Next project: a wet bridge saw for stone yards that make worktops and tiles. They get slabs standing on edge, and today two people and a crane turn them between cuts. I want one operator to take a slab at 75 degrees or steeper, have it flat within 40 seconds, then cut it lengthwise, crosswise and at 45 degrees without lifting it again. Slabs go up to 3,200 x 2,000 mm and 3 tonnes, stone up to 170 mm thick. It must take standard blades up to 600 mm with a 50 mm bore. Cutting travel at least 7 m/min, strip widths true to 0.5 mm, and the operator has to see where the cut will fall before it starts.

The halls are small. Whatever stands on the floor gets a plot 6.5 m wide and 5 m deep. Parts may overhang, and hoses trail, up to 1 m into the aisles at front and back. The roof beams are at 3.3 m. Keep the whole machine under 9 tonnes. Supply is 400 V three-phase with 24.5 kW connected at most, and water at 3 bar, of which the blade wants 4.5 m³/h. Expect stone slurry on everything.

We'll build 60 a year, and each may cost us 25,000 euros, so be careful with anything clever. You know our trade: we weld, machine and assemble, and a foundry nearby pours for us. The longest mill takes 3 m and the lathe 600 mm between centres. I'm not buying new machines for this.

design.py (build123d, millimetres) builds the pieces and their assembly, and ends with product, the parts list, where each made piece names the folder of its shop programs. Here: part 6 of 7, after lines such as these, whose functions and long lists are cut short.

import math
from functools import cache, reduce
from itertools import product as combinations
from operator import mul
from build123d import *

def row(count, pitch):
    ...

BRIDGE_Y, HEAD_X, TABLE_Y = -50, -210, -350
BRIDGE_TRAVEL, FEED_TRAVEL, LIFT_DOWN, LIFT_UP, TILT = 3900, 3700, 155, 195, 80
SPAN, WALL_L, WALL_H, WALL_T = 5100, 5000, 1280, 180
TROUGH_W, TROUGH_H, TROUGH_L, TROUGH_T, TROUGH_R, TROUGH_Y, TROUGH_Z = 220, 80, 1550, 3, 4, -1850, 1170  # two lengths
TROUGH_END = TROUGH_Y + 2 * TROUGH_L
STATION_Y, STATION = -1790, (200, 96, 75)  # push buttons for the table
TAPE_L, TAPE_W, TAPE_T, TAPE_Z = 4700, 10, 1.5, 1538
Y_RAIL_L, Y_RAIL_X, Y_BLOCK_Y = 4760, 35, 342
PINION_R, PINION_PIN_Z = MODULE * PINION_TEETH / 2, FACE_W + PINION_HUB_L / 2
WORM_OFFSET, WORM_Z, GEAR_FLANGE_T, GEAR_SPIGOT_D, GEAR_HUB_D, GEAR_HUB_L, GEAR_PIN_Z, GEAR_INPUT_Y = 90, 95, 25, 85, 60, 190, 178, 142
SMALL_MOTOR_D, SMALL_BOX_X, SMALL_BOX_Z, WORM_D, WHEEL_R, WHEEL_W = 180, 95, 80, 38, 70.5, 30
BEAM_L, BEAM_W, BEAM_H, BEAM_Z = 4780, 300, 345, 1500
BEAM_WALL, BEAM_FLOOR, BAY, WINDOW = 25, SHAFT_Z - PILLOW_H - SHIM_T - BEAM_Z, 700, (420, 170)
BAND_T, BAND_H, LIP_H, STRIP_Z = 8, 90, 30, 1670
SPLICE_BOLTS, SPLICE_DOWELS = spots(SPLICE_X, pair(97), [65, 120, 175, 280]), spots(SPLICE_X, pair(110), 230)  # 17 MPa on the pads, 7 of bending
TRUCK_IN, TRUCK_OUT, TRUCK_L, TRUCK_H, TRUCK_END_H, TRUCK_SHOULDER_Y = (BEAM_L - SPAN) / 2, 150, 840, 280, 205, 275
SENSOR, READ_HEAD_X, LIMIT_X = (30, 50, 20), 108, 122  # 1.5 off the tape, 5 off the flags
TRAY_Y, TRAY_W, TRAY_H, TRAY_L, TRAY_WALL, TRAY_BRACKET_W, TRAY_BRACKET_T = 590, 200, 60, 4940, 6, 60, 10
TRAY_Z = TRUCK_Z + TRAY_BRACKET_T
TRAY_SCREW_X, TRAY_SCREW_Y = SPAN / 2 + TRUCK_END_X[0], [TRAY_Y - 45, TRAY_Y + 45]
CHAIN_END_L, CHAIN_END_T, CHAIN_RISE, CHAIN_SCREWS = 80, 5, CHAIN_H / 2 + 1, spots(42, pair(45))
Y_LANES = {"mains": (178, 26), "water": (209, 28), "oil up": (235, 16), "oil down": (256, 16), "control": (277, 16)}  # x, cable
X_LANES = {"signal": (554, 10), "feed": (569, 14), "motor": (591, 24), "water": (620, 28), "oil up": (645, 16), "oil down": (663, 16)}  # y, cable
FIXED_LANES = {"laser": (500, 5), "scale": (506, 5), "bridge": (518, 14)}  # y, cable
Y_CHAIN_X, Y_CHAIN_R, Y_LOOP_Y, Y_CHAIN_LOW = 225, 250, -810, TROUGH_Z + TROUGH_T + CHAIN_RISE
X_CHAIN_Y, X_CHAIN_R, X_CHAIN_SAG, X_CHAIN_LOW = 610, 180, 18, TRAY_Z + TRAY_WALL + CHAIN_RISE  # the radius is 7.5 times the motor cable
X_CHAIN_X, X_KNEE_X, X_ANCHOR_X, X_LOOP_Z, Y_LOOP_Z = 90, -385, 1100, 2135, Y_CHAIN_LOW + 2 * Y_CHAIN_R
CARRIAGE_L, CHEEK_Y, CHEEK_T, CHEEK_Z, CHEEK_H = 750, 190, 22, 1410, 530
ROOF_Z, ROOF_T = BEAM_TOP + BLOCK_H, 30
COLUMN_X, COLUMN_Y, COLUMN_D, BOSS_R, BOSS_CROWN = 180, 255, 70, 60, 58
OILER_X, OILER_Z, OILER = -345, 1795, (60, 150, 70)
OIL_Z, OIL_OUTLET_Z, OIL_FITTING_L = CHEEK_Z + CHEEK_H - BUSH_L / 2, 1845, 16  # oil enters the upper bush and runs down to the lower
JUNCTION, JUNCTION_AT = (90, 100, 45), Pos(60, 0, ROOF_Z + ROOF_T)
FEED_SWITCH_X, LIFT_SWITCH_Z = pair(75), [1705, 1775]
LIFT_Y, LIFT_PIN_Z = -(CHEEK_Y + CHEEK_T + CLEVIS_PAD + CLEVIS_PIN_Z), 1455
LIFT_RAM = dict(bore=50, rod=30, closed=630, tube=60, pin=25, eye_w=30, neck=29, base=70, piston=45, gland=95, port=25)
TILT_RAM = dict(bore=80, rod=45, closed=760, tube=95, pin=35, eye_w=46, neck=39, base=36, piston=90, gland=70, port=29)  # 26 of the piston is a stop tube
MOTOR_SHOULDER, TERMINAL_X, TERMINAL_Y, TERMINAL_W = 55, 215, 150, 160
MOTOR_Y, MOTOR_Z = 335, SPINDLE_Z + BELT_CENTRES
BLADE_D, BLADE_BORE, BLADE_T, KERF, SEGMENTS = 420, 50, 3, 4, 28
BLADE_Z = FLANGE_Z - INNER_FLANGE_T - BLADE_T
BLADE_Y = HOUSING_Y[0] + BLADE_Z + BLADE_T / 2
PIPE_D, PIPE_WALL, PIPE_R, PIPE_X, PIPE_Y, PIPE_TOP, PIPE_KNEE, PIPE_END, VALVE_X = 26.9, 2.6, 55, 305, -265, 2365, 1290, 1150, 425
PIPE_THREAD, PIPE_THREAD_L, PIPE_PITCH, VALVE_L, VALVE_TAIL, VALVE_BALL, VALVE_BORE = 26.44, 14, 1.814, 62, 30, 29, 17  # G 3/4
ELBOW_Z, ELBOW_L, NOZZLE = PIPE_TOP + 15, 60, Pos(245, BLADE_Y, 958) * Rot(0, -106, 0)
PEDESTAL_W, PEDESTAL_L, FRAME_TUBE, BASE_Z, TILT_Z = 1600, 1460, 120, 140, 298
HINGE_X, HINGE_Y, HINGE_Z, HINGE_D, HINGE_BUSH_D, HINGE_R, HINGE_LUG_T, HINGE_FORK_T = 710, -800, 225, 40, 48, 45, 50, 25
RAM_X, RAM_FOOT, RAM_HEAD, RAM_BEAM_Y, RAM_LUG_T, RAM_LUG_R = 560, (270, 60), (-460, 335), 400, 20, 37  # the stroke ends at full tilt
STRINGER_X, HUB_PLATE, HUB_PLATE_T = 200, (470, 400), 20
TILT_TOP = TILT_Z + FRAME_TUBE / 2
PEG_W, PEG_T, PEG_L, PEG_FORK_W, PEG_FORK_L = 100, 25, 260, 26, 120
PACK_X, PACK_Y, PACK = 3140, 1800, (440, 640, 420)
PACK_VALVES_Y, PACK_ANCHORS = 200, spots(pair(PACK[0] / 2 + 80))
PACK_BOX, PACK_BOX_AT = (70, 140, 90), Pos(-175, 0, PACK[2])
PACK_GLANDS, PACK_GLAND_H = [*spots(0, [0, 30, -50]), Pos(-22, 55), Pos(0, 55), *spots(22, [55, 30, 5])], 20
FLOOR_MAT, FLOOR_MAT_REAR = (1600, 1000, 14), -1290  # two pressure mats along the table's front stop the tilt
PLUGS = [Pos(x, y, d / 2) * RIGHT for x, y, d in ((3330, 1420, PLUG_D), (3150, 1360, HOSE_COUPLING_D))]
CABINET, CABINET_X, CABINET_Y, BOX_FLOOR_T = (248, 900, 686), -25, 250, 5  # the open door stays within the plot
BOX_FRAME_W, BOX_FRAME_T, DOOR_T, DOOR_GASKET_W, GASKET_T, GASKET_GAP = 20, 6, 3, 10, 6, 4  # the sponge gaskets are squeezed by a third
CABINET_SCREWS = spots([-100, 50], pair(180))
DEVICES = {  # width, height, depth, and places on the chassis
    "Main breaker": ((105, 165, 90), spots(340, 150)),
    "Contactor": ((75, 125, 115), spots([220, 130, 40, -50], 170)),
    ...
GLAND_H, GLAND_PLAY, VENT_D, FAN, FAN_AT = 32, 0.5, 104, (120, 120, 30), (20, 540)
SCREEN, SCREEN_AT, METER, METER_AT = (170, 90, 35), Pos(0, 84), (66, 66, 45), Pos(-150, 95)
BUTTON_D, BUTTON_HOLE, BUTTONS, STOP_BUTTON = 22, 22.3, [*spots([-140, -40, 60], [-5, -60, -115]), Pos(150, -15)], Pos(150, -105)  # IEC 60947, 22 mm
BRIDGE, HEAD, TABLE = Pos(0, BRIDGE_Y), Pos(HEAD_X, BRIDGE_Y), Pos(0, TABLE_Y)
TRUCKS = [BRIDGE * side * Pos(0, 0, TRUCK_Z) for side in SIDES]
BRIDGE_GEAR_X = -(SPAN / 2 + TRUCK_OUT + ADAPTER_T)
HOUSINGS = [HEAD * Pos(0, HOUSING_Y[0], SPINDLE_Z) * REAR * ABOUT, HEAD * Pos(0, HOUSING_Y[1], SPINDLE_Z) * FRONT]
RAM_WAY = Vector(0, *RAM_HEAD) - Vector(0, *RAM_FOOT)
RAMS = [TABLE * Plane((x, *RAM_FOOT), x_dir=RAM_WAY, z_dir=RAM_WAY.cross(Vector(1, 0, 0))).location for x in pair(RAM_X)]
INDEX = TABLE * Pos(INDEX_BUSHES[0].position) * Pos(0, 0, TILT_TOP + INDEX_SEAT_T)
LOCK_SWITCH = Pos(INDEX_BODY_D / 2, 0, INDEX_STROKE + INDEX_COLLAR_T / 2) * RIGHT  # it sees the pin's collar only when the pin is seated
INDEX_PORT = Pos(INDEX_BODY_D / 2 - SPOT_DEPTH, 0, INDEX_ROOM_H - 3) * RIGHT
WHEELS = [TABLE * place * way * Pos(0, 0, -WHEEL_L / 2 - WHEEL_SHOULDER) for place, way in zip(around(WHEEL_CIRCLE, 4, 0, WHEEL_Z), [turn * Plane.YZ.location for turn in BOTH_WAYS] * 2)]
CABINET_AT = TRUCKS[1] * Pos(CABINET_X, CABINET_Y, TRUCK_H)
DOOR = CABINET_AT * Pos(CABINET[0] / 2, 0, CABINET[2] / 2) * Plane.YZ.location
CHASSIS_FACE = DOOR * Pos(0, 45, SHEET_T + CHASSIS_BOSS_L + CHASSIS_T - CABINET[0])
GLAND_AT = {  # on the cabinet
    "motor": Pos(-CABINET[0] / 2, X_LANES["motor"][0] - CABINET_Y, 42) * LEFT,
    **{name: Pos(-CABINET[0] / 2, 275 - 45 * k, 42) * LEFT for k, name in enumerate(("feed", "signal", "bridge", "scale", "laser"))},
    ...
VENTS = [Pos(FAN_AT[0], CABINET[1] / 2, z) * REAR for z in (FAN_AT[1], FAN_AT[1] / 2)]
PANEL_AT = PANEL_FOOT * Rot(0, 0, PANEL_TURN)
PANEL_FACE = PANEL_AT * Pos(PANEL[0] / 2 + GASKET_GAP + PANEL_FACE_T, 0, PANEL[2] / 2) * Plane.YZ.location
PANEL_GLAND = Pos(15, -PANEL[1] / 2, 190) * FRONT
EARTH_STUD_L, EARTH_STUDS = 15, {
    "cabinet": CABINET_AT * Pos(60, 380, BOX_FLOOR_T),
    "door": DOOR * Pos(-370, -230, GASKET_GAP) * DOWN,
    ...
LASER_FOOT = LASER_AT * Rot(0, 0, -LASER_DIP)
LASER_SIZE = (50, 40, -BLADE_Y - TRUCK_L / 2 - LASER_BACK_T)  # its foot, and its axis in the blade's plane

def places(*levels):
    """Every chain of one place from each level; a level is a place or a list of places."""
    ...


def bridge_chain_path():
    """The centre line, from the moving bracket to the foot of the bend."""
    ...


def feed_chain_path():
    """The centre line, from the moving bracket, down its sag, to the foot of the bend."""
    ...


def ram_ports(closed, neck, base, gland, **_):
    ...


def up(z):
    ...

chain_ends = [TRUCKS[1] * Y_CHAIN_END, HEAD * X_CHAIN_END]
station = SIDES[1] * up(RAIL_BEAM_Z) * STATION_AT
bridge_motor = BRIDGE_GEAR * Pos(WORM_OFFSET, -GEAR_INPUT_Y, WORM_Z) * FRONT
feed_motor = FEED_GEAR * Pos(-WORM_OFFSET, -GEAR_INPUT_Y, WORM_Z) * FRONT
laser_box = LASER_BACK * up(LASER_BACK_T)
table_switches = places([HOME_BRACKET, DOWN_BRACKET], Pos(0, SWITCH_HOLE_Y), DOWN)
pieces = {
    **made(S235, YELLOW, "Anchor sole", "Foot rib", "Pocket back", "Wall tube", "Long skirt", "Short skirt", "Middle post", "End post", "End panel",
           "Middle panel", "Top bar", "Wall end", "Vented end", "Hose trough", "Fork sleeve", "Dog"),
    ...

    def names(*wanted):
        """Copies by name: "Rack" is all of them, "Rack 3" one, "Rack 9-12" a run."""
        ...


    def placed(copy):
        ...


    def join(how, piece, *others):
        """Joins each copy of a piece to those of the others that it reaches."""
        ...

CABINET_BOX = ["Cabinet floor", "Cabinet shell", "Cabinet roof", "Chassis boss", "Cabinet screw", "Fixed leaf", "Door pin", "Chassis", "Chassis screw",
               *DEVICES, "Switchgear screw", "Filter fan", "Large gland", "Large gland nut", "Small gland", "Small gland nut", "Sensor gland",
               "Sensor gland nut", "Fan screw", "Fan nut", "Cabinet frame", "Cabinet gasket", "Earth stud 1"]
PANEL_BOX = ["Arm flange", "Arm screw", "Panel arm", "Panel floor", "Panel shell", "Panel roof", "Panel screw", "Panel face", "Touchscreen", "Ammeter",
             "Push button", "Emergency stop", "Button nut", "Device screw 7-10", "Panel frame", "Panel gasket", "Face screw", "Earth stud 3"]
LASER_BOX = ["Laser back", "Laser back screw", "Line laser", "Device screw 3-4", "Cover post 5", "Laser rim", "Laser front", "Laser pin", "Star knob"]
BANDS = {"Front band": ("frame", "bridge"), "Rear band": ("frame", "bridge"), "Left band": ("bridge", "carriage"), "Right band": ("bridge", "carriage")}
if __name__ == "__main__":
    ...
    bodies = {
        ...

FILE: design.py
        "bridge": names("Bridge beam", "Truck", "Truck bolt", "Dowel 1-4", "Truck block", "Truck block screw", "Striker 1-4", "Striker screw 1-8", "Read head",
                        "Limit switch 1", "Sensor screw 1-4", "Well lid", "Lid screw", "Tray bracket", "Bracket screw", "Cable tray", "Tray screw", "Bridge horn",
                        "Chain shelf", "Bridge chain", "Feed chain anchor", "Chain screw 3-6", "Chain nut 3-4", "Flange housing", "Flange screw", "Grease nipple 3-8",
                        "Front band", "Rear band", "Truck hem", "Hem screw 1-8", "Beam cover roller", "Roller screw 9-12", "Dog stop", "Short bridge beam", "Splice bolt", "Dowel 13-14",
                        "Horn screw 1-2", "Pillow shim", "Pillow block", "Pillow screw", "Drive plate", "Drive plate screw", "Bridge gear case", "Bridge motor",
                        "Gear case screw 1-4", "Beam rail", "Beam rail screw", "Rack 9-12", "Rack screw 73-108", "Beam guard", "Guard screw 25-36", "End stop 5-6",
                        "End stop screw 9-12", "Buffer 5-6", "Dog strip", "Strip screw", "Dog", "Set screw 1-4", *CABINET_BOX, *PANEL_BOX, *LASER_BOX),
        "cross shaft": names("Cross shaft", "Insert ring", "Flange insert", "Grub screw", "Pinion 1-2", "Spring pin 1-3", "Bridge worm wheel"),
        "bridge rotor": names("Bridge rotor"),
        "door": names("Cabinet door", "Door rib", "Door leaf", "Latch body", "Latch nut", "Earth stud 2"),
        "lower latch": names("Latch wing 1", "Latch cam 1"),
        "upper latch": names("Latch wing 2", "Latch cam 2"),
        # The lift barrel is pinned in its clevis and never swings, so it counts as part of the carriage
        "carriage": names("Roof", "Carriage block", "Carriage block screw", "Front cheek", "Rear cheek", "Tie", "Cheek screw", "Dowel 5-8", "Column bush", "Wiper",
                          "Striker 5-6", "Striker screw 9-12", "Feed gear case", "Feed motor", "Gear case screw 5-8", "Proximity switch", "Limit switch 2-3",
                          "Sensor screw 5-8", "Oiler", "Device screw 5-6", "Carriage horn", "Horn screw 3-4", "Clevis", "Clevis screw", "Lift barrel",
                          "Lift pin", "Lift circlip", "Set screw 8", "Junction box", "Device screw 11-12", "Oil fitting", "Chain arm", "Feed chain", "Chain screw 7-8",
                          "Left band", "Right band", "Roof hem", "Hem screw 9-12", "Grease nipple 9-13"),
        "feed shaft": names("Feed shaft", "Pinion 3", "Spring pin 4-5", "Feed worm wheel"),
        "feed rotor": names("Feed rotor"),
        "head": names("Lower plate", "Upper plate", "Column", "Column bolt", "Lift rod", "Rod bolt",
                      "Motor stud", "Stud nut", "Motor plate", "Main motor", "Motor bolt", "Motor nut", "Belt", "Bearing housing", "Housing screw",
                      "Bearing outer ring", "Outer spacer", "Nose cap", "Tail cap", "Nose seal", "Tail seal", "Cap screw", "Spindle tube", "Front cover",
                      "Belt guard", "Belt guard back", "Belt guard end", "Cover screw", "Hood back", "Hood rim", "Cover post 1-4", "Hood front", "Hood screw", "Splash flap",
                      "Flap screw", "Water pipe", "Water valve", "Pipe holder", "Holder screw", "Trip collar", "Set screw 5-7",
                      "Hose elbow", "Nozzle", "Flap strip", "Flap nut", "Pipe stay", "Stay screw", "Dowel 9-12", "Grease nipple 14-15"),
        "spindle": names("Spindle", "Pulley shaft", "Coupling", "Coupling key", "Pulley key", "Flange key", "Bearing inner ring", "Inner spacer", "Spindle locknut",
                         "Slinger", "Inner flange", "Blade", "Outer flange", "Blade nut", "Pulley 1", "End washer 1", "Pulley bolt 1"),
        "valve ball": names("Valve ball"),
        "main rotor": names("Main rotor", "Pulley 2", "End washer 2", "Pulley bolt 2"),
        "tilt frame": names("Frame end 3-4", "Frame side 3-4", "Stringer", "Hinge lug", "Hinge bush", "Rod lug", "Ram pin 3-4", "Ram circlip 3-4", "Hub plate", "Hub",
                            "Hub bolt", "Pivot cup", "Pivot seal", "Hub cap", "Roller post", "Roller stud", "Roller nut", "Index seat", "Index body", "Index screw",
                            "Index spring", "Index wiper", "Hose fitting", "Lock switch", "Switch bracket 1", "Home switch"),
        **{f"roller {k}": [copy] for k, copy in enumerate(names("Track roller"), 1)},
        "left barrel": names("Tilt barrel 1"),
        "right barrel": names("Tilt barrel 2"),
        "left rod": names("Tilt rod 1"),
        "right rod": names("Tilt rod 2"),
        "index pin": names("Index pin", "Piston seal", "Shank seal"),
        "deck": names("Deck edge", "Deck end", "Inner joist", "Outer joist", "Nogging", "Doubler", "Track ring", "Centre plate", "Pivot", "Pivot cone",
                      "Pivot locknut", "Pivot bolt", "Index bush", "Home cam", "Peg socket", "Peg stop", "Slab peg", "Slat", "Slat screw"),
    }

    joins = [  # MIG fillet and butt welds; the earth studs are stud-welded
        *join("weld", "Foot rib", "Anchor sole", "Wall tube", "Long skirt", "Short skirt"),
        *join("weld", "Pocket back", "Anchor sole"),
        *join("weld", "Wall tube", "Middle post", "End post", "End panel", "Middle panel", "Top bar", "Wall end", "Vented end", "Hose trough"),
        *join("weld", "Short skirt", "Wall end", "Vented end"),
        *join("weld", "Fork sleeve", "Middle panel"),
        *join("weld", "Foot web", "Foot sole", "Frame end"),
        *join("weld", "Frame side", "Frame end", "Ram beam", "Roller post"),
        *join("weld", "Frame end 1-2", "Rest boss", "Hinge fork", "Switch bracket 2"),
        *join("weld", "Frame end 3-4", "Hinge lug", "Rod lug", "Stringer", "Roller post", "Index seat"),
        *join("weld", "Barrel lug", "Ram beam"),
        *join("weld", "Stringer", "Hub plate", "Index seat", "Switch bracket 1"),
        *join("weld", "Deck end", "Deck edge", "Inner joist", "Outer joist"),
        *join("weld", "Nogging", "Deck edge", "Inner joist", "Outer joist"),
        *join("weld", "Deck edge", "Doubler", "Peg socket"),
        *join("weld", "Track ring", "Inner joist", "Outer joist"),
        *join("weld", "Centre plate", "Inner joist"),
        *join("weld", "Home cam", "Outer joist"),
        *join("weld", "Cabinet shell", "Cabinet floor", "Cabinet roof", "Chassis boss", "Fixed leaf"),
        *join("weld", "Cabinet door", "Door rib", "Door leaf"),
        *join("weld", "Cabinet frame", "Cabinet shell", "Cabinet floor", "Cabinet roof"),
        *join("weld", "Panel shell", "Panel floor", "Panel roof"),
        *join("weld", "Panel frame", "Panel shell", "Panel floor", "Panel roof"),

        *join("weld", "Earth stud", "Cabinet floor", "Cabinet door", "Panel floor", "End post", "Frame side"),
        *join("weld", "Panel arm", "Arm flange"),
        *join("weld", "Laser rim", "Laser front"),
        *join("weld", "Cover post", "Hood back", "Laser back"),
        *join("weld", "Hood rim", "Hood back"),
        *join("weld", "Belt guard", "Belt guard end"),
        *join("glue", "Magnetic tape", "Outer guard"),
        *join("weld", "Chain shelf", "Bridge horn"),
        *join("weld", "Chain arm", "Carriage horn"),
        *join("glue", "Cabinet gasket", "Cabinet frame"),
        *[seam for band in BANDS for seam in join("glue", band, "Wall cover roller", "Beam cover roller", "Truck hem", "Roof hem")],
        *join("press", "Dowel 1-12", "Truck", "Roof", "Bearing housing"),
        *join("press", "Dowel 13-14", "Bridge beam"),
        *join("press", "Peg stop", "Peg socket"),
        *join("press", "Laser pin", "Laser back"),
        *join("press", "Index bush", "Track ring"),
        *join("press", "Index wiper", "Index body"),
        *join("press", "Slinger", "Spindle"),
        *join("press", "Spring pin", "Cross shaft", "Feed shaft", "Pinion", "Bridge worm wheel", "Feed worm wheel"),
        *join("rests", "Slab peg", "Peg stop"),
        *join("press", "Column bush", "Front cheek", "Rear cheek", "Wiper"),
        *join("press", "Hinge bush", "Hinge lug"),
        *join("press", "Bearing inner ring", "Spindle", "Pulley shaft"),
        *join("press", "Nose seal", "Nose cap"),
        *join("press", "Tail seal", "Tail cap"),
        *join("press", "Hub", "Pivot cup", "Pivot seal"),
        *join("snap", "Hub cap", "Hub"),
        *join("snap", "Lift circlip", "Lift pin"),
        *join("snap", "Ram circlip", "Ram pin"),
        *join("snap", "Hinge circlip", "Hinge pin"),
    ]

    # ------------------------------------------------------------ order of assembly

    ABOVE, BELOW, WEST, EAST, BEFORE, BEHIND = (0, 0, 1), (0, 0, -1), (-1, 0, 0), (1, 0, 0), (0, -1, 0), (0, 1, 0)

    def put(way, travel, *wanted):
        """One step for each entry, from the same side."""
        return [{"put": names(text), "from": way, "travel": travel} for text in wanted]

    def unit(way, travel, *wanted):
        """The parts of a bought unit, in one step."""
        return [{"put": names(*wanted), "from": way, "travel": travel}]

    def fit(travel, *wanted, own=ABOVE):
        """Each copy comes in along its own axis, as a screw does."""
        steps = []
        for text in wanted:
            ways = {}
            for copy in names(text):
                place = placed(copy).location
                ways.setdefault(tuple(round(v, 5) + 0 for v in (place * Pos(own)).position - place.position), []).append(copy)
            steps += [{"put": same, "from": way, "travel": travel} for way, same in ways.items()]
        return steps

    def group(name, way, travel, *steps):
        return [{"group": name, "steps": [step for some in steps for step in some]}, {"put": ["@" + name], "from": way, "travel": travel}]

    def cartridge(k, shaft, outward, inward):
        """A shaft with its bearings, pushed into its housing and closed by the caps."""
        first, second = 2 * k - 1, 2 * k
        return [*put(inward, 50, shaft), *unit(inward, 400, f"Bearing inner ring {first}", f"Bearing outer ring {first}"),
                *put(inward, 400, f"Inner spacer {k}", f"Outer spacer {k}"), *unit(inward, 400, f"Bearing inner ring {second}", f"Bearing outer ring {second}"),
                *put(inward, 400, f"Spindle locknut {k}", f"Bearing housing {k}", f"Tail cap {k}", f"Tail seal {k}"),
                *put(outward, 200, f"Nose cap {k}", f"Nose seal {k}"), *fit(40, f"Cap screw {8 * k - 7}-{8 * k}", f"Coupling key {k}", f"Grease nipple {13 + k}")]

    def cheek_with_bushes(name, numbers, way):
        return group(name.lower(), way, 200, put(ABOVE, 50, name), fit(100, f"Column bush {numbers}", f"Wiper {numbers}"))

    def through_window(k):
        """A bearing of the cross shaft goes in by a window in the beam's back."""
        steps = [*put(ABOVE, 50, f"Pillow shim {k}"), *unit(ABOVE, 50, f"Pillow block {k}", f"Insert ring {k}"), *fit(20, f"Grub screw {2 * k - 1}-{2 * k}")]
        return [{"group": f"bearing {k}", "steps": steps}, {"put": [f"@bearing {k}"], "path": [(0, 0, 90), (0, BEAM_W, 0)]}]

    panel_way = tuple((PANEL_FACE * up(1)).position - PANEL_FACE.position)

    order = [
        *put(ABOVE, 400, "Anchor sole", "Pocket back", "Foot rib", "Wall tube 1-2"),
        *fit(200, "Long skirt", "Short skirt", own=EAST),
        *put(ABOVE, 200, "Middle post", "End post", "Wall tube 3-4", "Top bar"),
        *fit(200, "End panel", "Middle panel", "Wall end", "Vented end"),
        *put(EAST, 300, "Fork sleeve", "Hose trough 1", "Hose trough 2"),
        *put(ABOVE, 300, "Foot sole", "Foot web", "Frame end 1-2", "Frame side 1-2", "Ram beam", "Hinge fork", "Barrel lug", "Rest boss", "Switch bracket 2", "Power pack"),
        *fit(60, "Earth stud 4-5", "Anchor", "Rest bolt", "Down switch", "Levelling bolt"),
        *put(ABOVE, 300, "Packer", "Rail beam", "Short rail beam", "Hold-down screw"),
        *fit(60, "Inner guard", "Guard screw 1-12", "Rack 1-8"),
        *fit(45, "Rack screw 1-72"),
        *fit(70, "Wall rail", "Wall rail screw", "Outer guard", "Guard screw 13-24", "Magnetic tape", "Limit flag", "Flag screw"),
        *fit(120, "Table station", "Device screw 1-2"),
        *put(BEFORE, 3000, "Truck block"),
        *group("tilt frame", ABOVE, 300,
               put(ABOVE, 200, "Frame end 3-4", "Frame side 3-4", "Stringer", "Hinge lug", "Rod lug", "Hub plate", "Roller post", "Index seat", "Switch bracket 1"),
               *[unit(tuple((at * up(1)).position - at.position), 60, f"Roller stud {k}", f"Track roller {k}") for k, at in enumerate(WHEELS, 1)],
               fit(60, "Hinge bush", "Roller nut", "Home switch")),
        *fit(120, "Hinge pin", own=BELOW),
        *unit(ABOVE, 500, "Tilt barrel 1", "Tilt rod 1"),
        *unit(ABOVE, 500, "Tilt barrel 2", "Tilt rod 2"),
        *fit(100, "Ram pin", own=BELOW),
        *fit(20, "Hinge circlip", "Ram circlip", "Grease nipple 1-2"),
        *group("pivot", ABOVE, 250, put(ABOVE, 50, "Hub"), unit(ABOVE, 60, "Pivot cup 2", "Pivot cone 2"), put(ABOVE, 200, "Pivot seal", "Pivot"),
               unit(BELOW, 80, "Pivot cup 1", "Pivot cone 1"), fit(40, "Pivot locknut")),
        *group("lock", ABOVE, 100, put(ABOVE, 50, "Index body", "Index wiper"),
               group("plunger", BELOW, 150, put(ABOVE, 50, "Index pin"), put(ABOVE, 100, "Piston seal", "Shank seal")), put(BELOW, 100, "Index spring")),
        *fit(160, "Hub bolt", "Index screw", "Lock switch", "Hose fitting"),
        *put(BELOW, 60, "Hub cap"),
        *group("deck", ABOVE, 200, put(ABOVE, 200, "Deck edge", "Deck end", "Inner joist", "Outer joist", "Nogging", "Peg socket"),
               put(BELOW, 100, "Doubler", "Track ring", "Centre plate", "Home cam", "Index bush"), fit(50, "Peg stop")),
        *fit(160, "Pivot bolt", "Slat", "Slat screw"),
        *put(ABOVE, PEG_L, "Slab peg"),
        *group("bridge", ABOVE, 300, put(ABOVE, 50, "Bridge beam"), put(WEST, 90, "Dowel 13-14", "Short bridge beam"),
               [{"put": [bolt], "path": [(-BAY / 2, 0, 0), (0, 0, BEAM_H / 2 - at.position.Z), (0, BEAM_W, 0)]} for bolt, at in zip(names("Splice bolt"), SPLICE_BOLTS)],
               *[through_window(k) for k in (1, 2, 3)],
               fit(400, "Pillow screw"), put(WEST, SPAN, "Cross shaft"), fit(500, "Pinion 1-2"), fit(80, "Spring pin 1-2"), put(ABOVE, 350, "Truck"),
               fit(70, "Truck bolt", "Dowel 1-4", "Striker 1-4", "Striker screw 1-8", "Read head", "Limit switch 1", "Sensor screw 1-4")),
        *unit(EAST, 70, "Flange housing", "Flange insert"),
        *fit(40, "Flange screw", "Grub screw 7-8", "Grease nipple 3-8"),
        *fit(250, "Truck block screw", "Drive plate", "Drive plate screw"),
        *unit(WEST, 250, "Bridge gear case", "Bridge worm wheel", "Bridge motor", "Bridge rotor"),
        *fit(70, "Gear case screw 1-4", "Spring pin 3", "Beam rail", "Beam rail screw"),
        *put(ABOVE, 70, "Rack 9-12", "Rack screw 73-108"),
        *put(WEST, 2600, "Carriage block"),
        *fit(80, "End stop", "End stop screw", "Buffer", "Wall cover roller", "Beam cover roller", "Roller screw", "End cap", "End cap screw"),
        *fit(80, "Beam guard", "Guard screw 25-36", "Dog strip", "Strip screw", "Dog stop", "Dog"),
        *fit(25, "Set screw 1-4"),
        *group("roof", ABOVE, 100, put(ABOVE, 50, "Roof"), fit(70, "Striker 5-6", "Striker screw 9-12", "Grease nipple 9-13")),
        *fit(50, "Carriage block screw"),
        *put(ABOVE, 4, *BANDS),
        *fit(20, "Truck hem", "Roof hem", own=EAST),
        *fit(20, "Hem screw"),
        *cheek_with_bushes("Front cheek", "5-8", BEFORE),
        *put(BEHIND, 100, "Tie"),
        *fit(60, "Cheek screw 9-16", "Dowel 7-8"),
        *group("lift cylinder", BEFORE, 200, unit(ABOVE, 50, "Lift barrel", "Lift rod"), fit(100, "Clevis", "Lift pin", own=BELOW), fit(25, "Lift circlip", "Set screw 8")),
        *fit(60, "Clevis screw"),
        *cheek_with_bushes("Rear cheek", "1-4", BEHIND),
        *fit(60, "Cheek screw 1-8", "Dowel 5-6", "Proximity switch", "Limit switch 2-3", "Sensor screw 5-8", "Oiler", "Device screw 5-6"),
        *fit(60, "Junction box", "Device screw 11-12", "Oil fitting"),
        *group("feed drive", ABOVE, 150, unit(ABOVE, 50, "Feed gear case", "Feed worm wheel", "Feed motor", "Feed rotor"),
               put(BELOW, 250, "Feed shaft", "Pinion 3"), fit(70, "Spring pin 4-5")),
        *fit(50, "Gear case screw 5-8"),
        *put(ABOVE, 850, "Column"),
        *group("spindle box", BELOW, 100, cartridge(1, "Spindle", BEFORE, BEHIND), put(BEHIND, 300, "Coupling", "Spindle tube"),
               group("rear cartridge", BEHIND, 250, cartridge(2, "Pulley shaft", BEHIND, BEFORE)), put(ABOVE, 80, "Lower plate", "Housing screw", "Dowel 9-12"),
               put(BEFORE, 150, "Slinger")),
        *put(ABOVE, 100, "Upper plate"),
        *fit(80, "Column bolt", "Rod bolt", "Motor stud"),
        *put(ABOVE, 160, "Stud nut 1-4", "Stud nut 5-8"),
        *group("motor", ABOVE, 100, put(ABOVE, 50, "Motor plate"), unit(ABOVE, 100, "Main motor", "Main rotor"), fit(70, "Motor bolt"), fit(20, "Motor nut")),
        *put(ABOVE, 70, "Stud nut 9-12"),
        *put(BEHIND, 150, "Belt guard back", "Cover screw 3", "Cover screw 8"),
        *fit(15, "Pulley key", "Flange key"),
        *fit(130, "Pulley", "End washer", "Pulley bolt"),
        {"put": names("Belt"), "in_place": "wound"},
        *group("belt guard", BEHIND, 200, put(ABOVE, 50, "Belt guard"), put(BEHIND, 200, "Belt guard end")),
        *put(BEFORE, 250, "Front cover"),
        *fit(25, "Cover screw 1-2", "Cover screw 4-7", "Cover screw 9-10"),
        *group("carriage horn", WEST, 50, put(ABOVE, 50, "Carriage horn", "Chain arm")),
        *fit(50, "Horn screw 3-4"),
        *group("hood", BEFORE, 200, fit(50, "Hood back", "Cover post 1-4", "Hood rim", "Splash flap", "Flap strip", "Flap screw", "Flap nut")),
        *put(BEFORE, 150, "Hood screw 1-4"),
        *group("water pipe", EAST, 200, put(ABOVE, 50, "Water pipe"), put(BELOW, 60, "Pipe stay"), unit(BELOW, 40, "Water valve", "Valve ball"),
               put(ABOVE, 950, "Trip collar", "Pipe holder"), fit(25, "Set screw 5-7", "Hose elbow")),
        *fit(30, "Stay screw"),
        *put(BEFORE, 150, "Inner flange", "Blade", "Outer flange", "Blade nut", "Hood front", "Hood screw 5-8"),
        *put(EAST, 100, "Nozzle", "Mains plug", "Hose coupling"),
        *fit(50, "Holder screw", "Well lid", "Lid screw"),
        *put(BEHIND, 200, "Tray bracket", "Bracket screw", "Cable tray"),
        *group("bridge horn", BEHIND, 200, put(BEFORE, 50, "Bridge horn", "Chain shelf")),
        *fit(70, "Tray screw", "Horn screw 1-2", "Bridge chain anchor", "Feed chain anchor", "Bridge chain", "Feed chain", "Chain screw", "Chain nut"),
        *group("laser", BEFORE, 100, fit(50, "Laser back", "Cover post 5", "Laser pin", "Line laser", "Device screw 3-4")),
        *fit(40, "Laser back screw"),
        *group("laser cover", BEFORE, 150, fit(50, "Laser rim", "Laser front")),
        *fit(30, "Star knob"),
        *group("cabinet", ABOVE, 100, put(ABOVE, 50, "Cabinet shell"), put(EAST, 300, "Chassis boss", "Cabinet floor", "Cabinet roof", "Earth stud 1", "Cabinet frame"), put(BEFORE, 60, "Fixed leaf"),
               fit(25, "Large gland 1-3", "Small gland", "Sensor gland", "Filter fan", "Fan screw"),
               [{"put": step["put"], "path": [Vector(step["from"]) * 50, (0, 0, BOX_FRAME_W), (CABINET[0], 0, 0)]}
                for step in fit(25, "Large gland nut 1-3", "Small gland nut", "Sensor gland nut", "Fan nut")]),
        *fit(40, "Cabinet screw"),
        *group("chassis", EAST, 300, fit(50, "Chassis", *DEVICES, "Switchgear screw")),
        *fit(30, "Chassis screw", "Cabinet gasket"),
        *group("door", EAST, 100, fit(30, "Cabinet door", "Door leaf", "Earth stud 2"), put(WEST, 30, "Door rib"), *[unit(EAST, 30, f"Latch body {k}", f"Latch wing {k}") for k in (1, 2)],
               put(WEST, 30, "Latch nut", "Latch cam"))[:1],
        {"put": ["@door"], "turn": {"at": (DOOR * Pos(CABINET[1] / 2 - BOX_FRAME_W, 0, -BOX_FRAME_T)).position, "axis": ABOVE, "angle": 2}, "path": [(0, -20, 0), (100, 0, 0)]},
        *fit(90, "Door pin"),
        *group("panel arm", BEFORE, 100, put(BEFORE, 50, "Arm flange", "Panel arm")),
        *fit(40, "Arm screw"),
        *group("panel", ABOVE, 100, put(ABOVE, 50, "Panel floor", "Earth stud 3", "Panel shell", "Panel roof"), fit(25, "Panel frame", "Large gland 4", "Large gland nut 4")),
        *fit(30, "Panel screw", "Panel gasket"),
        *group("panel face", panel_way, 100, fit(70, "Panel face", "Touchscreen", "Ammeter", "Device screw 7-10", "Push button", "Emergency stop", "Button nut")),
        *fit(20, "Face screw"),
        *put(BEFORE, 1000, "Floor mat"),
    ]

    # ------------------------------------------------------------ cables and hoses

    # Rails: 400 V three-phase, 48 A, from the plug through the 63 A breaker; 24 V, 10 A, from the power supply.
    # Main motor, 35 A: contactors 1 to 3 (star-delta) and the overload relay, "motor" cable 7 x 6 mm2.
    # Feed motor, 3.5 A: inverter 1, "feed" cable 4 x 1.5 mm2, screened.
    # Bridge motor, 2.7 A, and its brake: inverter 2 and its brake output, "bridge" cable 7 x 1.5 mm2, screened.
    # Pump motor, 6.5 A: contactor 4; the valves for lift, tilt and lock, 1.3 A a coil: PLC outputs; all by the "control" cable 4 x 1.5 + 21 x 0.5 mm2.
    # Table station and the lock, home and down switches: PLC inputs, by way of the power pack's terminal box and the "control" cable.
    # Each of the three is on only in its safe state. The tilt needs the lock and home switches on and the bridge parked;
    # bridge, feed and blade need the down and lock switches on; the lock opens only with the down switch on and the blade off.
    # Floor mats, in series: safety relay 2, by way of the terminal box and the "control" cable; it cuts the tilt valve's supply while anyone stands on them.
    # While the blade turns, the PLC runs pump, feed and bridge one at a time, to stay within the supply.
    # Feed and lift switches: PLC inputs, by way of the junction box and the "signal" cable. Bridge limit switch: PLC input, "limit" cable.
    # Read head: the PLC's counter, "scale" cable. Laser: PLC output, "laser" cable. Fans: 24 V rail.
    # Touchscreen, ammeter and buttons: PLC, "panel" conduit. Both emergency stops open safety relay 1, which drops the contactors
    # and both inverters' torque-off inputs.

    # Pump, inverters and power supply each have a branch breaker. Each motor is earthed by its cable; cabinet, door, panel, bridge,
    # right wall and table by leads of their own.
    # All fixed runs are tied down; the ties are left out

    def cable(d, *runs, finish="black plastic"):
        """Each run is a body, a frame and the corners of the way there; a bend's radius is a little over three diameters."""
        through = []
        for body, frame, *points in runs:
            corners = [(frame * Pos(point)).position for point in points]
            ways = [(b - a).normalized() for a, b in zip(corners, corners[1:])]
            through.append([body, corners[0], ways[0]])
            for corner, before, after in zip(corners[1:], ways, ways[1:]):
                back = 3.2 * d * math.tan(math.radians(before.get_angle(after)) / 2)
                through += [[body, corner - before * back, before], [body, corner + after * back, after]]
            through.append([body, corners[-1], ways[-1]])
        return {"d": d, "finish": finish, "through": through}

    def hose(d, *runs):
        return cable(d, *runs, finish="black rubber")

    def earth_lead(body, stud, *way):
        return cable(5, (body, Pos(), *[(EARTH_STUDS[stud] * up(EARTH_STUD_L + z)).position for z in (0, 25)], *way), finish="green plastic")

    def oil_line(k, x, y):
        """From the oiler to the column on those sides; all but the first cross the roof."""
        z, rise, lane, over, beside, face = OIL_OUTLET_Z + 6 * k, -250 - 6 * k, -187 + 5 * k, CHEEK_Z + CHEEK_H, 250 * x, CHEEK_Y + CHEEK_T + 10
        crossing = [(-150, lane, over), (-150, 182, over), (beside, 182, over)] if x < 0 else [(beside, lane, over)]
        roof = [(rise, -face, over), (rise, lane, over), *crossing, (beside, y * face, over), (beside, y * face, OIL_Z)] if k else []
        mouth = COLUMN_Y + BOSS_CROWN + OIL_FITTING_L
        return hose(4, ("carriage", HEAD, (OILER_X + OILER[0] / 2, -face, z), (rise, -face, z), *roof, (beside, y * (mouth - 9), OIL_Z),
                        (x * COLUMN_X, y * (mouth + 24), OIL_Z), (x * COLUMN_X, y * mouth, OIL_Z)))

    def terminal(name, across=0, side=0, copy=0):
        """A terminal on the chassis: in a device's upper row (1), in its lower row (-1) or on its front (0)."""
        (_, high, deep), at = DEVICES[name]
        return (at[copy] * Pos(across, 0.4 * high * side, 0.7 * deep if side else deep)).position

    def into_cabinet(name, end):
        """From outside a gland to a terminal."""
        outside, inside = [(GLAND_AT[name] * up(z)).position for z in (GLAND_H + 5, -60)]
        x, y, z = (CABINET_AT.inverse() * CHASSIS_FACE * Pos(end)).position
        way = [(WIRING_X, inside.Y, inside.Z)] if outside.X < -CABINET[0] / 2 else [inside]
        return ("bridge", CABINET_AT, outside, *way, (WIRING_X, y, z), (x, y, z))

    def backward(run):
        return (*run[:2], *run[:1:-1])

    def strip_pole(k):
        return terminal("Terminal strip", row(10, 29)[k])

    def in_chain(body, end, path, lane):
        """Along a chain, from the foot of its bend to its moving bracket."""
        steps = math.ceil(path.length / 150)
        stations = [[path.position_at(k / steps) + path.tangent_at(k / steps) * step for step in (1, -1)] for k in range(steps, -1, -1)]
        return [(body, end, *[(point.X, lane, point.Y) for point in points]) for points in stations]

    def wall_loop(name, *source):
        """From the floor into the trough, and through the chain to the right truck."""
        x = SPAN / 2 + Y_LANES[name][0]
        return [("frame", Pos(), *source, (x, source[-1][1], Y_CHAIN_LOW), (x, TROUGH_END - CHAIN_END_L, Y_CHAIN_LOW)),
                *in_chain("bridge", chain_ends[0], bridge_chain_path(), Y_CHAIN_X - Y_LANES[name][0])]

    def past_horn(name, *way):
        x = SPAN / 2 + Y_LANES[name][0]
        return ("bridge", BRIDGE, (x, TRUCK_L / 2, Y_LOOP_Z), (x, TRUCK_L / 2 + 35, Y_LOOP_Z), (x, *way[0][1:]), *way)

    def gland_mouth(name, out):
        return tuple((BRIDGE.inverse() * CABINET_AT * GLAND_AT[name] * up(GLAND_H + out)).position)

    def in_tray(name, x):
        y, d = (X_LANES | FIXED_LANES)[name]
        return (x, y, TRAY_Z + TRAY_WALL + d / 2 + 1)

    def cabinet_to_tray(name, pole):
        near, far = gland_mouth(name, 10), gland_mouth(name, 50)
        return [backward(into_cabinet(name, strip_pole(pole))),
                ("bridge", BRIDGE, near, far, (2150, in_tray(name, 0)[1], far[2] - 15), in_tray(name, 1750), in_tray(name, TRAY_CLAMP_X))]

    def wall_to_tray(name, *source):
        x, y, z = in_tray(name, TRAY_SCREW_X - 60)
        return [*wall_loop(name, *source), past_horn(name, (x, y, z + 20), in_tray(name, 2200), in_tray(name, TRAY_CLAMP_X))]

    def tray_loop(name, *way):
        """From the tray through the chain, and on along the carriage."""
        y = X_LANES[name][0]
        return [("bridge", BRIDGE, (X_ANCHOR_X + CHAIN_END_L, y, X_CHAIN_LOW), (X_ANCHOR_X, y, X_CHAIN_LOW)),
                *in_chain("carriage", chain_ends[1], feed_chain_path(), y - X_CHAIN_Y), ("carriage", HEAD, (X_CHAIN_X + CHAIN_END_L, y, X_LOOP_Z), *way)]

    def motor_loop():
        y = X_LANES["motor"][0]
        return [*tray_loop("motor", (220, y, X_LOOP_Z), (405, y, 1990), (405, 430, 1990)),
                ("head", HEAD, (330, 400, 2170), (330, 400, 2240), (185, 400, 2330), (185, 400, MOTOR_Z), (185, MOTOR_Y - TERMINAL_Y + TERMINAL_W / 2, MOTOR_Z))]

    def lift_hose(name, k, port):
        x, y, valve_y = SPAN / 2 + Y_LANES[name][0], X_LANES[name][0], PACK_Y - PACK_VALVES_Y + 20 - 40 * k
        turn, lane, over, face = 297 - 22 * k, -125 + 25 * k, ROOF_Z + 90, LIFT_Y - LIFT_RAM["tube"] / 2 - 10
        return hose(X_LANES[name][1], *wall_to_tray(name, (PACK_X - 130, valve_y, VALVE_Z), (x, valve_y, VALVE_Z)),
                     *tray_loop(name, (turn, y, X_LOOP_Z), (turn, y, over), (turn, 150 + 25 * k, over), (lane + 50 - 50 * k, 150 + 25 * k, over),
                               (lane + 50 - 50 * k - 40, face - 60, over), (0, face - 60, LIFT_PIN_Z + port), (0, face, LIFT_PIN_Z + port)))

    def tilt_hose(k, side, port):
        """From the valve block along the floor, round the wall's end and under the base."""
        d, hand = 16, 2 * side - 1
        x, rear, valve_y = hand * (RAM_X - 110) + (10 - 20 * (k % 2)), WALL_L / 2 + 80 + 20 * k, PACK_Y - PACK_VALVES_Y + 48 - 24 * k
        beside, down = (RAMS[side].inverse() * Pos(x)).position.Y, PACK_X + PACK[0] / 2 + 135 + 20 * k
        return hose(d, ("frame", Pos(), (PACK_X + 130, valve_y, VALVE_Z), (down, valve_y, VALVE_Z), (down, valve_y, d / 2), (down, rear, d / 2),
                         (x, rear, d / 2), (x, TABLE_Y + RAM_FOOT[0] + 110 - port, d / 2)),
                     (("left", "right")[side] + " barrel", RAMS[side], (port, beside, 50), (port, beside, 115), (port, 0, 115), (port, 0, TILT_RAM["tube"] / 2 + 10)))

    def round_hinge(k, *way):
        """From the tilt frame past the hinge's end, where it only bends, and back along the base to the floor."""
        x, y, z = PEDESTAL_W / 2 + 12 + 14 * k, TABLE_Y + HINGE_Y - 30, way[-1][2]
        return [("tilt frame", Pos(), *way, (x, way[-1][1], z), (x, y, z), (x, y, HINGE_Z + 65)),
                ("frame", Pos(), (x, y, HINGE_Z - 45), (x, y, BASE_Z - 20), (x, TABLE_Y + PEDESTAL_L / 2 + 100, BASE_Z - 20))]

    def table_lead(k, *runs):
        """From a switch of the table along the floor and round the wall's end to the power pack."""
        x, rear, beside, over = 600 - 10 * k, WALL_L / 2 + 44 + 8 * k, outside_x + 120 + 10 * k, switch_ports[k] + (0, 0, 60 + 12 * k)
        return cable(6, *runs, ("frame", Pos(), (x, TABLE_Y + PEDESTAL_L, 5), (x, rear, 5), (beside, rear, 5), (beside, WALL_L / 2 - 100, 5),
                                (beside, WALL_L / 2 - 100, over.Z), over, switch_ports[k]))

    def lock_hose():
        d, x, rear, down, valve_y = 10, 560, WALL_L / 2 + 160, PACK_X + PACK[0] / 2 + 215, PACK_Y - PACK_VALVES_Y - 48
        return hose(d, *round_hinge(2, tail(INDEX * INDEX_PORT)), ("frame", Pos(), (x, TABLE_Y + PEDESTAL_L, d / 2), (x, rear, d / 2), (down, rear, d / 2),
                                                                  (down, valve_y, d / 2), (down, valve_y, VALVE_Z), (PACK_X + 130, valve_y, VALVE_Z)))

    def tail(place, beyond=0):
        return tuple((place * up(33 + beyond)).position)

    def switch_lead(socket_x, across_y, *way):
        start, z = JUNCTION_AT.position, ROOF_Z + ROOF_T + 15
        return cable(5, ("carriage", HEAD, (start.X + socket_x, start.Y - JUNCTION[1] / 2, z), (start.X + socket_x, across_y, z), (way[0][0], across_y, z),
                         (*way[0][:2], z), *way))

    VALVE_Z, WIRING_X, TRAY_CLAMP_X = PACK[2] + 55, 90, X_ANCHOR_X + 300
    pack_box, station_port, wall_port, table_port, *switch_ports = [
        at.position for at in places(Pos(PACK_X, PACK_Y), PACK_BOX_AT, PACK_GLANDS, up(PACK_BOX[2] + PACK_GLAND_H))]
    cheek_y, sensor_y = -CHEEK_Y - CHEEK_T, -CHEEK_Y - CHEEK_T - SENSOR[2] / 2
    left_x, outside_x = BRIDGE_GEAR_X - WORM_Z, (SPAN + WALL_T) / 2
    feed_box = (HEAD.inverse() * feed_motor * Pos(SMALL_BOX_X + 25, 0, SMALL_BOX_Z - 35)).position
    bridge_box = (BRIDGE.inverse() * bridge_motor * Pos(-SMALL_BOX_X - 25, 0, SMALL_BOX_Z)).position
    laser_top = (BRIDGE.inverse() * laser_box * LASER_FOOT * Pos(30, 13, LASER_SIZE[2])).position
    station_end = (station * Pos(-STATION[0] / 2, 0, STATION[2] / 2)).position
    panel_inside = (PANEL_FACE.inverse() * PANEL_AT * PANEL_GLAND * up(-30)).position
    jumpers = [
        *[(terminal("Main breaker", across, -1), terminal(name, 0, 1, copy)) for across, name, copy in
          ((-40, "Contactor", 0), (-25, "Contactor", 1), *((15 * k - 10, "Branch breaker", k) for k in range(4)))],
        *[(terminal("Branch breaker", 0, -1, k), terminal(name, 0, 1, copy)) for k, (name, copy) in
          enumerate((("Contactor", 3), ("Inverter", 0), ("Inverter", 1), ("Power supply", 0)))],
        *[(terminal("PLC", 15 * copy - 25, 1), terminal("Contactor", 25, 1, copy)) for copy in range(4)],
        (terminal("Contactor", 0, -1), terminal("Overload relay", 0, -1)),
        (terminal("Contactor", -20, -1, 1), terminal("Contactor", 0, -1, 2)),
        *[(terminal(name, 15, -1, copy), terminal("Terminal strip", across, 1)) for across, name, copy in
          ((110, "Overload relay", 0), (70, "Contactor", 1), (30, "Contactor", 3), (-10, "Inverter", 0), (-50, "Inverter", 1), (-90, "PLC", 0), (-130, "Safety relay", 0))],
        *[(terminal("Power supply", across, -1), terminal(name, -10, -1)) for across, name in ((-15, "Safety relay"), (0, "PLC"))],
        *[(terminal("Safety relay", across, 1), terminal(name, -25, -1, copy)) for across, name, copy in
          ((16, "Contactor", 0), (8, "Contactor", 1), (0, "Contactor", 3), (-8, "Inverter", 0), (-16, "Inverter", 1))],
        *[(terminal("PLC", 40 - 80 * copy, 1), terminal("Inverter", -40, -1, copy)) for copy in (0, 1)],
        (terminal("Power supply", -25, -1), terminal("Safety relay", -10, -1, 1)),
        (terminal("PLC", 60, 1), terminal("Safety relay", 0, 1, 1)),
        (terminal("Safety relay", 12, -1, 1), terminal("Terminal strip", -110, 1)),
    ]

    cables = [
        cable(Y_LANES["mains"][1], *wall_loop("mains", PLUGS[0].position, (outside_x + 150, *tuple(PLUGS[0].position)[1:])),
              past_horn("mains", gland_mouth("mains", 110), gland_mouth("mains", 15)), into_cabinet("mains", terminal("Main breaker", 0, 1))),
        cable(Y_LANES["control"][1], *wall_loop("control", tuple(pack_box), tuple(pack_box + (0, 0, 100))),
              past_horn("control", gland_mouth("control", 70), gland_mouth("control", 15)), into_cabinet("control", strip_pole(9))),
        cable(X_LANES["motor"][1], *cabinet_to_tray("motor", 7), *motor_loop()),
        cable(X_LANES["feed"][1], *cabinet_to_tray("feed", 5),
              *tray_loop("feed", (252, X_LANES["feed"][0], X_LOOP_Z), (252, X_LANES["feed"][0], feed_box.Z), (252, feed_box.Y, feed_box.Z), feed_box)),
        cable(X_LANES["signal"][1], *cabinet_to_tray("signal", 4),
              *tray_loop("signal", (238, X_LANES["signal"][0], X_LOOP_Z), (238, X_LANES["signal"][0], 1955), (238, 130, 1955),
                        (JUNCTION_AT.position.X + 25, 130, 1955), (JUNCTION_AT.position.X + 25, JUNCTION[1] / 2, 1955))),
        cable(FIXED_LANES["bridge"][1], *cabinet_to_tray("bridge", 3),
              ("bridge", BRIDGE, in_tray("bridge", -TRAY_L / 2), in_tray("bridge", left_x), (left_x, FIXED_LANES["bridge"][0], 1440), (left_x, bridge_box.Y, 1440), bridge_box)),
        cable(FIXED_LANES["scale"][1], *cabinet_to_tray("scale", 2),
              ("bridge", BRIDGE, in_tray("scale", -TRAY_L / 2), in_tray("scale", -2730), (-2730, FIXED_LANES["scale"][0], 1440), (-2730, -Y_BLOCK_Y, 1440),
               (-2730, -Y_BLOCK_Y, TAPE_Z), (-(SPAN + SENSOR[0]) / 2 - READ_HEAD_X, -Y_BLOCK_Y, TAPE_Z))),
        cable(FIXED_LANES["laser"][1], *cabinet_to_tray("laser", 1),
              ("bridge", BRIDGE, in_tray("laser", -2100), in_tray("laser", -2230), (-2230, FIXED_LANES["laser"][0], TRAY_Z + TRAY_H + 15),
               (-2230, 430, TRAY_Z + TRAY_H + 15), (-2330, 430, BEAM_Z - 5), (-2330, -380, BEAM_Z - 5), (-2245, -380, BEAM_Z - 5), (-2245, laser_top.Y, BEAM_Z - 5), laser_top)),
        cable(5, ("bridge", BRIDGE, (SPAN / 2 + LIMIT_X, Y_BLOCK_Y + SENSOR[1] / 2, TAPE_Z), (SPAN / 2 + LIMIT_X, gland_mouth("limit", 35)[1], TAPE_Z),
                  (SPAN / 2 + LIMIT_X, *gland_mouth("limit", 35)[1:]), gland_mouth("limit", 35), gland_mouth("limit", 15)), into_cabinet("limit", strip_pole(8))),
        cable(28, backward(into_cabinet("panel", strip_pole(0))), ("bridge", PANEL_AT * PANEL_GLAND, (0, 0, GLAND_H + 5), (0, 0, -30))),
        *[cable(3, ("bridge", PANEL_FACE, panel_inside, panel_inside + (25, 0, 0), (at * up(-deep - 30 - 2 * k)).position, (at * up(-deep)).position))
          for k, (at, deep) in enumerate([*[(at, 50) for at in (*BUTTONS, STOP_BUTTON)], (SCREEN_AT, SCREEN[2]), (METER_AT, METER[2])])],
        *[cable(5, ("bridge", CHASSIS_FACE, a, (a.X, a.Y, 158 + 6 * (k % 4)), (b.X, b.Y, 158 + 6 * (k % 4)), b)) for k, (a, b) in enumerate(jumpers)],
        *[cable(3, ("bridge", CHASSIS_FACE, terminal("Power supply", 10 * k + 12, -1), terminal("Power supply", 10 * k + 12, -1) + (0, 0, 110),
                    (CHASSIS_FACE.inverse() * CABINET_AT * vent * Pos(42, 0, -60)).position, (CHASSIS_FACE.inverse() * CABINET_AT * vent * Pos(42, 0, -30)).position),
                ("bridge", CABINET_AT * vent, (42, 0, -20), (42, 0, FAN[2] - 3))) for k, vent in enumerate(VENTS)],
        *[switch_lead(socket, y, (x, cheek_y - 60, STRIP_Z), (x, cheek_y - 35, STRIP_Z)) for socket, y, x in zip((-35, -25), (-170, -140), FEED_SWITCH_X)],
        *[switch_lead(25 - 10 * k, -150 - 10 * k, (364 - 8 * k, sensor_y, z), (PIPE_X + SENSOR[1] / 2, sensor_y, z)) for k, z in enumerate(LIFT_SWITCH_Z)],
        cable(12, ("frame", Pos(), station_end, station_end - (0, 40, 0), ((SPAN - WALL_T) / 2 - 10, -2020, 1350), ((SPAN - WALL_T) / 2 - 30, -2140, WALL_H + 10),
                   (outside_x + 45, -2140, WALL_H + 10), (outside_x + 30, TROUGH_Y, TROUGH_Z + 12), (outside_x + 30, station_port.Y, TROUGH_Z + 12),
                   station_port + (0, 0, 100), station_port)),
        table_lead(0, *round_hinge(0, tail(INDEX * LOCK_SWITCH))),
        table_lead(1, *round_hinge(1, tail(table_switches[0]), tail(table_switches[0], 60), (0, TABLE_Y - 400, TILT_TOP + 15))),
        table_lead(2, ("frame", Pos(), tail(table_switches[1]), tail(table_switches[1], 160), (STRINGER_X, TABLE_Y + PEDESTAL_L / 2, 5))),
        table_lead(3, ("frame", Pos(), (500, FLOOR_MAT_REAR, 5), (500, TABLE_Y + PEDESTAL_L / 2, 5))),
        cable(6, ("frame", Pos(), (-60, FLOOR_MAT_REAR, 5), (-60, FLOOR_MAT_REAR + 40, 5), (60, FLOOR_MAT_REAR + 40, 5), (60, FLOOR_MAT_REAR, 5))),
        hose(Y_LANES["water"][1], *wall_to_tray("water", PLUGS[1].position, (outside_x + 150, *tuple(PLUGS[1].position)[1:])),
              *tray_loop("water", (240, X_LANES["water"][0], X_LOOP_Z), (440, X_LANES["water"][0], 1975), (440, 330, 1975)),
              ("head", HEAD, (365, 10, 2180), (350, -30, 2270), (PIPE_X, -60, ELBOW_Z), (PIPE_X, PIPE_Y + ELBOW_L, ELBOW_Z))),
        hose(24, ("head", HEAD, (VALVE_X, BLADE_Y, PIPE_END + PIPE_THREAD_L - VALVE_L - VALVE_TAIL), (VALVE_X, BLADE_Y, 1010), NOZZLE.position)),
        earth_lead("bridge", "cabinet", *[(CHASSIS_FACE * Pos(terminal("Terminal strip", 130, -1)) * up(z)).position for z in (60, 0)]),
        cable(5, ("door", EARTH_STUDS["door"], (0, 0, EARTH_STUD_L), (0, 0, EARTH_STUD_L + 25), (0, -60, EARTH_STUD_L + 25)),
              ("bridge", CHASSIS_FACE, (-390, -60, 190), (-390, 0, 190), *[terminal("Terminal strip", 110, -1) + (0, 0, z) for z in (155, 0)]), finish="green plastic"),
        earth_lead("bridge", "cabinet", *[(TRUCKS[1] * CABINET_SCREWS[-1] * up(TRUCK_H + BOX_FLOOR_T + z)).position for z in (40, 10)]),
        earth_lead("bridge", "panel", (PANEL_FACE * Pos(panel_inside)).position),
        earth_lead("frame", "wall", (outside_x + 40, wall_port.Y, wall_port.Z + 60), wall_port + (0, 0, 60), wall_port),
        earth_lead("frame", "table", (PEDESTAL_W / 2 + 40, TABLE_Y + PEDESTAL_L / 2 + 110, BASE_Z), (612, TABLE_Y + PEDESTAL_L, 5), (612, WALL_L / 2 + 38, 5),
                   (outside_x + 108, WALL_L / 2 + 38, 5), (outside_x + 108, WALL_L / 2 - 130, 5), (outside_x + 108, WALL_L / 2 - 130, pack_box.Z + 45),
                   table_port + (0, 0, 45), table_port),
        *[oil_line(k, x, y) for k, (x, y) in enumerate(((-1, -1), (1, -1), (1, 1), (-1, 1)))],
        *[lift_hose(name, k, port) for k, (name, port) in enumerate(zip(("oil up", "oil down"), ram_ports(**LIFT_RAM)))],
        *[tilt_hose(k, side, port) for k, (side, port) in enumerate(combinations((1, 0), ram_ports(**TILT_RAM)))],
        lock_hose(),
    ]

    # ------------------------------------------------------------ motion

    def joint(name, kind, on, moves, at, axis, span=None, **more):
        return {"name": name, "type": kind, "on": on, "moves": moves, "at": at.position, "axis": axis, **({"range": span} if span else {}), **more}

    def ram_joints(side, at):
        return [joint(f"{side} barrel", "hinge", "frame", f"{side} barrel", at, EAST),
                joint(f"{side} rod", "slide", f"{side} barrel", f"{side} rod", at, RAM_WAY.normalized())]

    PARKED = BRIDGE_TRAVEL / 2 - BRIDGE_Y
    PER_MM = math.degrees(1 / PINION_R)
    blade_centre = HOUSINGS[0] * up(BLADE_Z + BLADE_T / 2)

    product = {
        "name": "Bridge saw for stone slabs",
        "yearly": 60,
        "pieces": pieces,
        "bodies": bodies,
        "joins": joins,
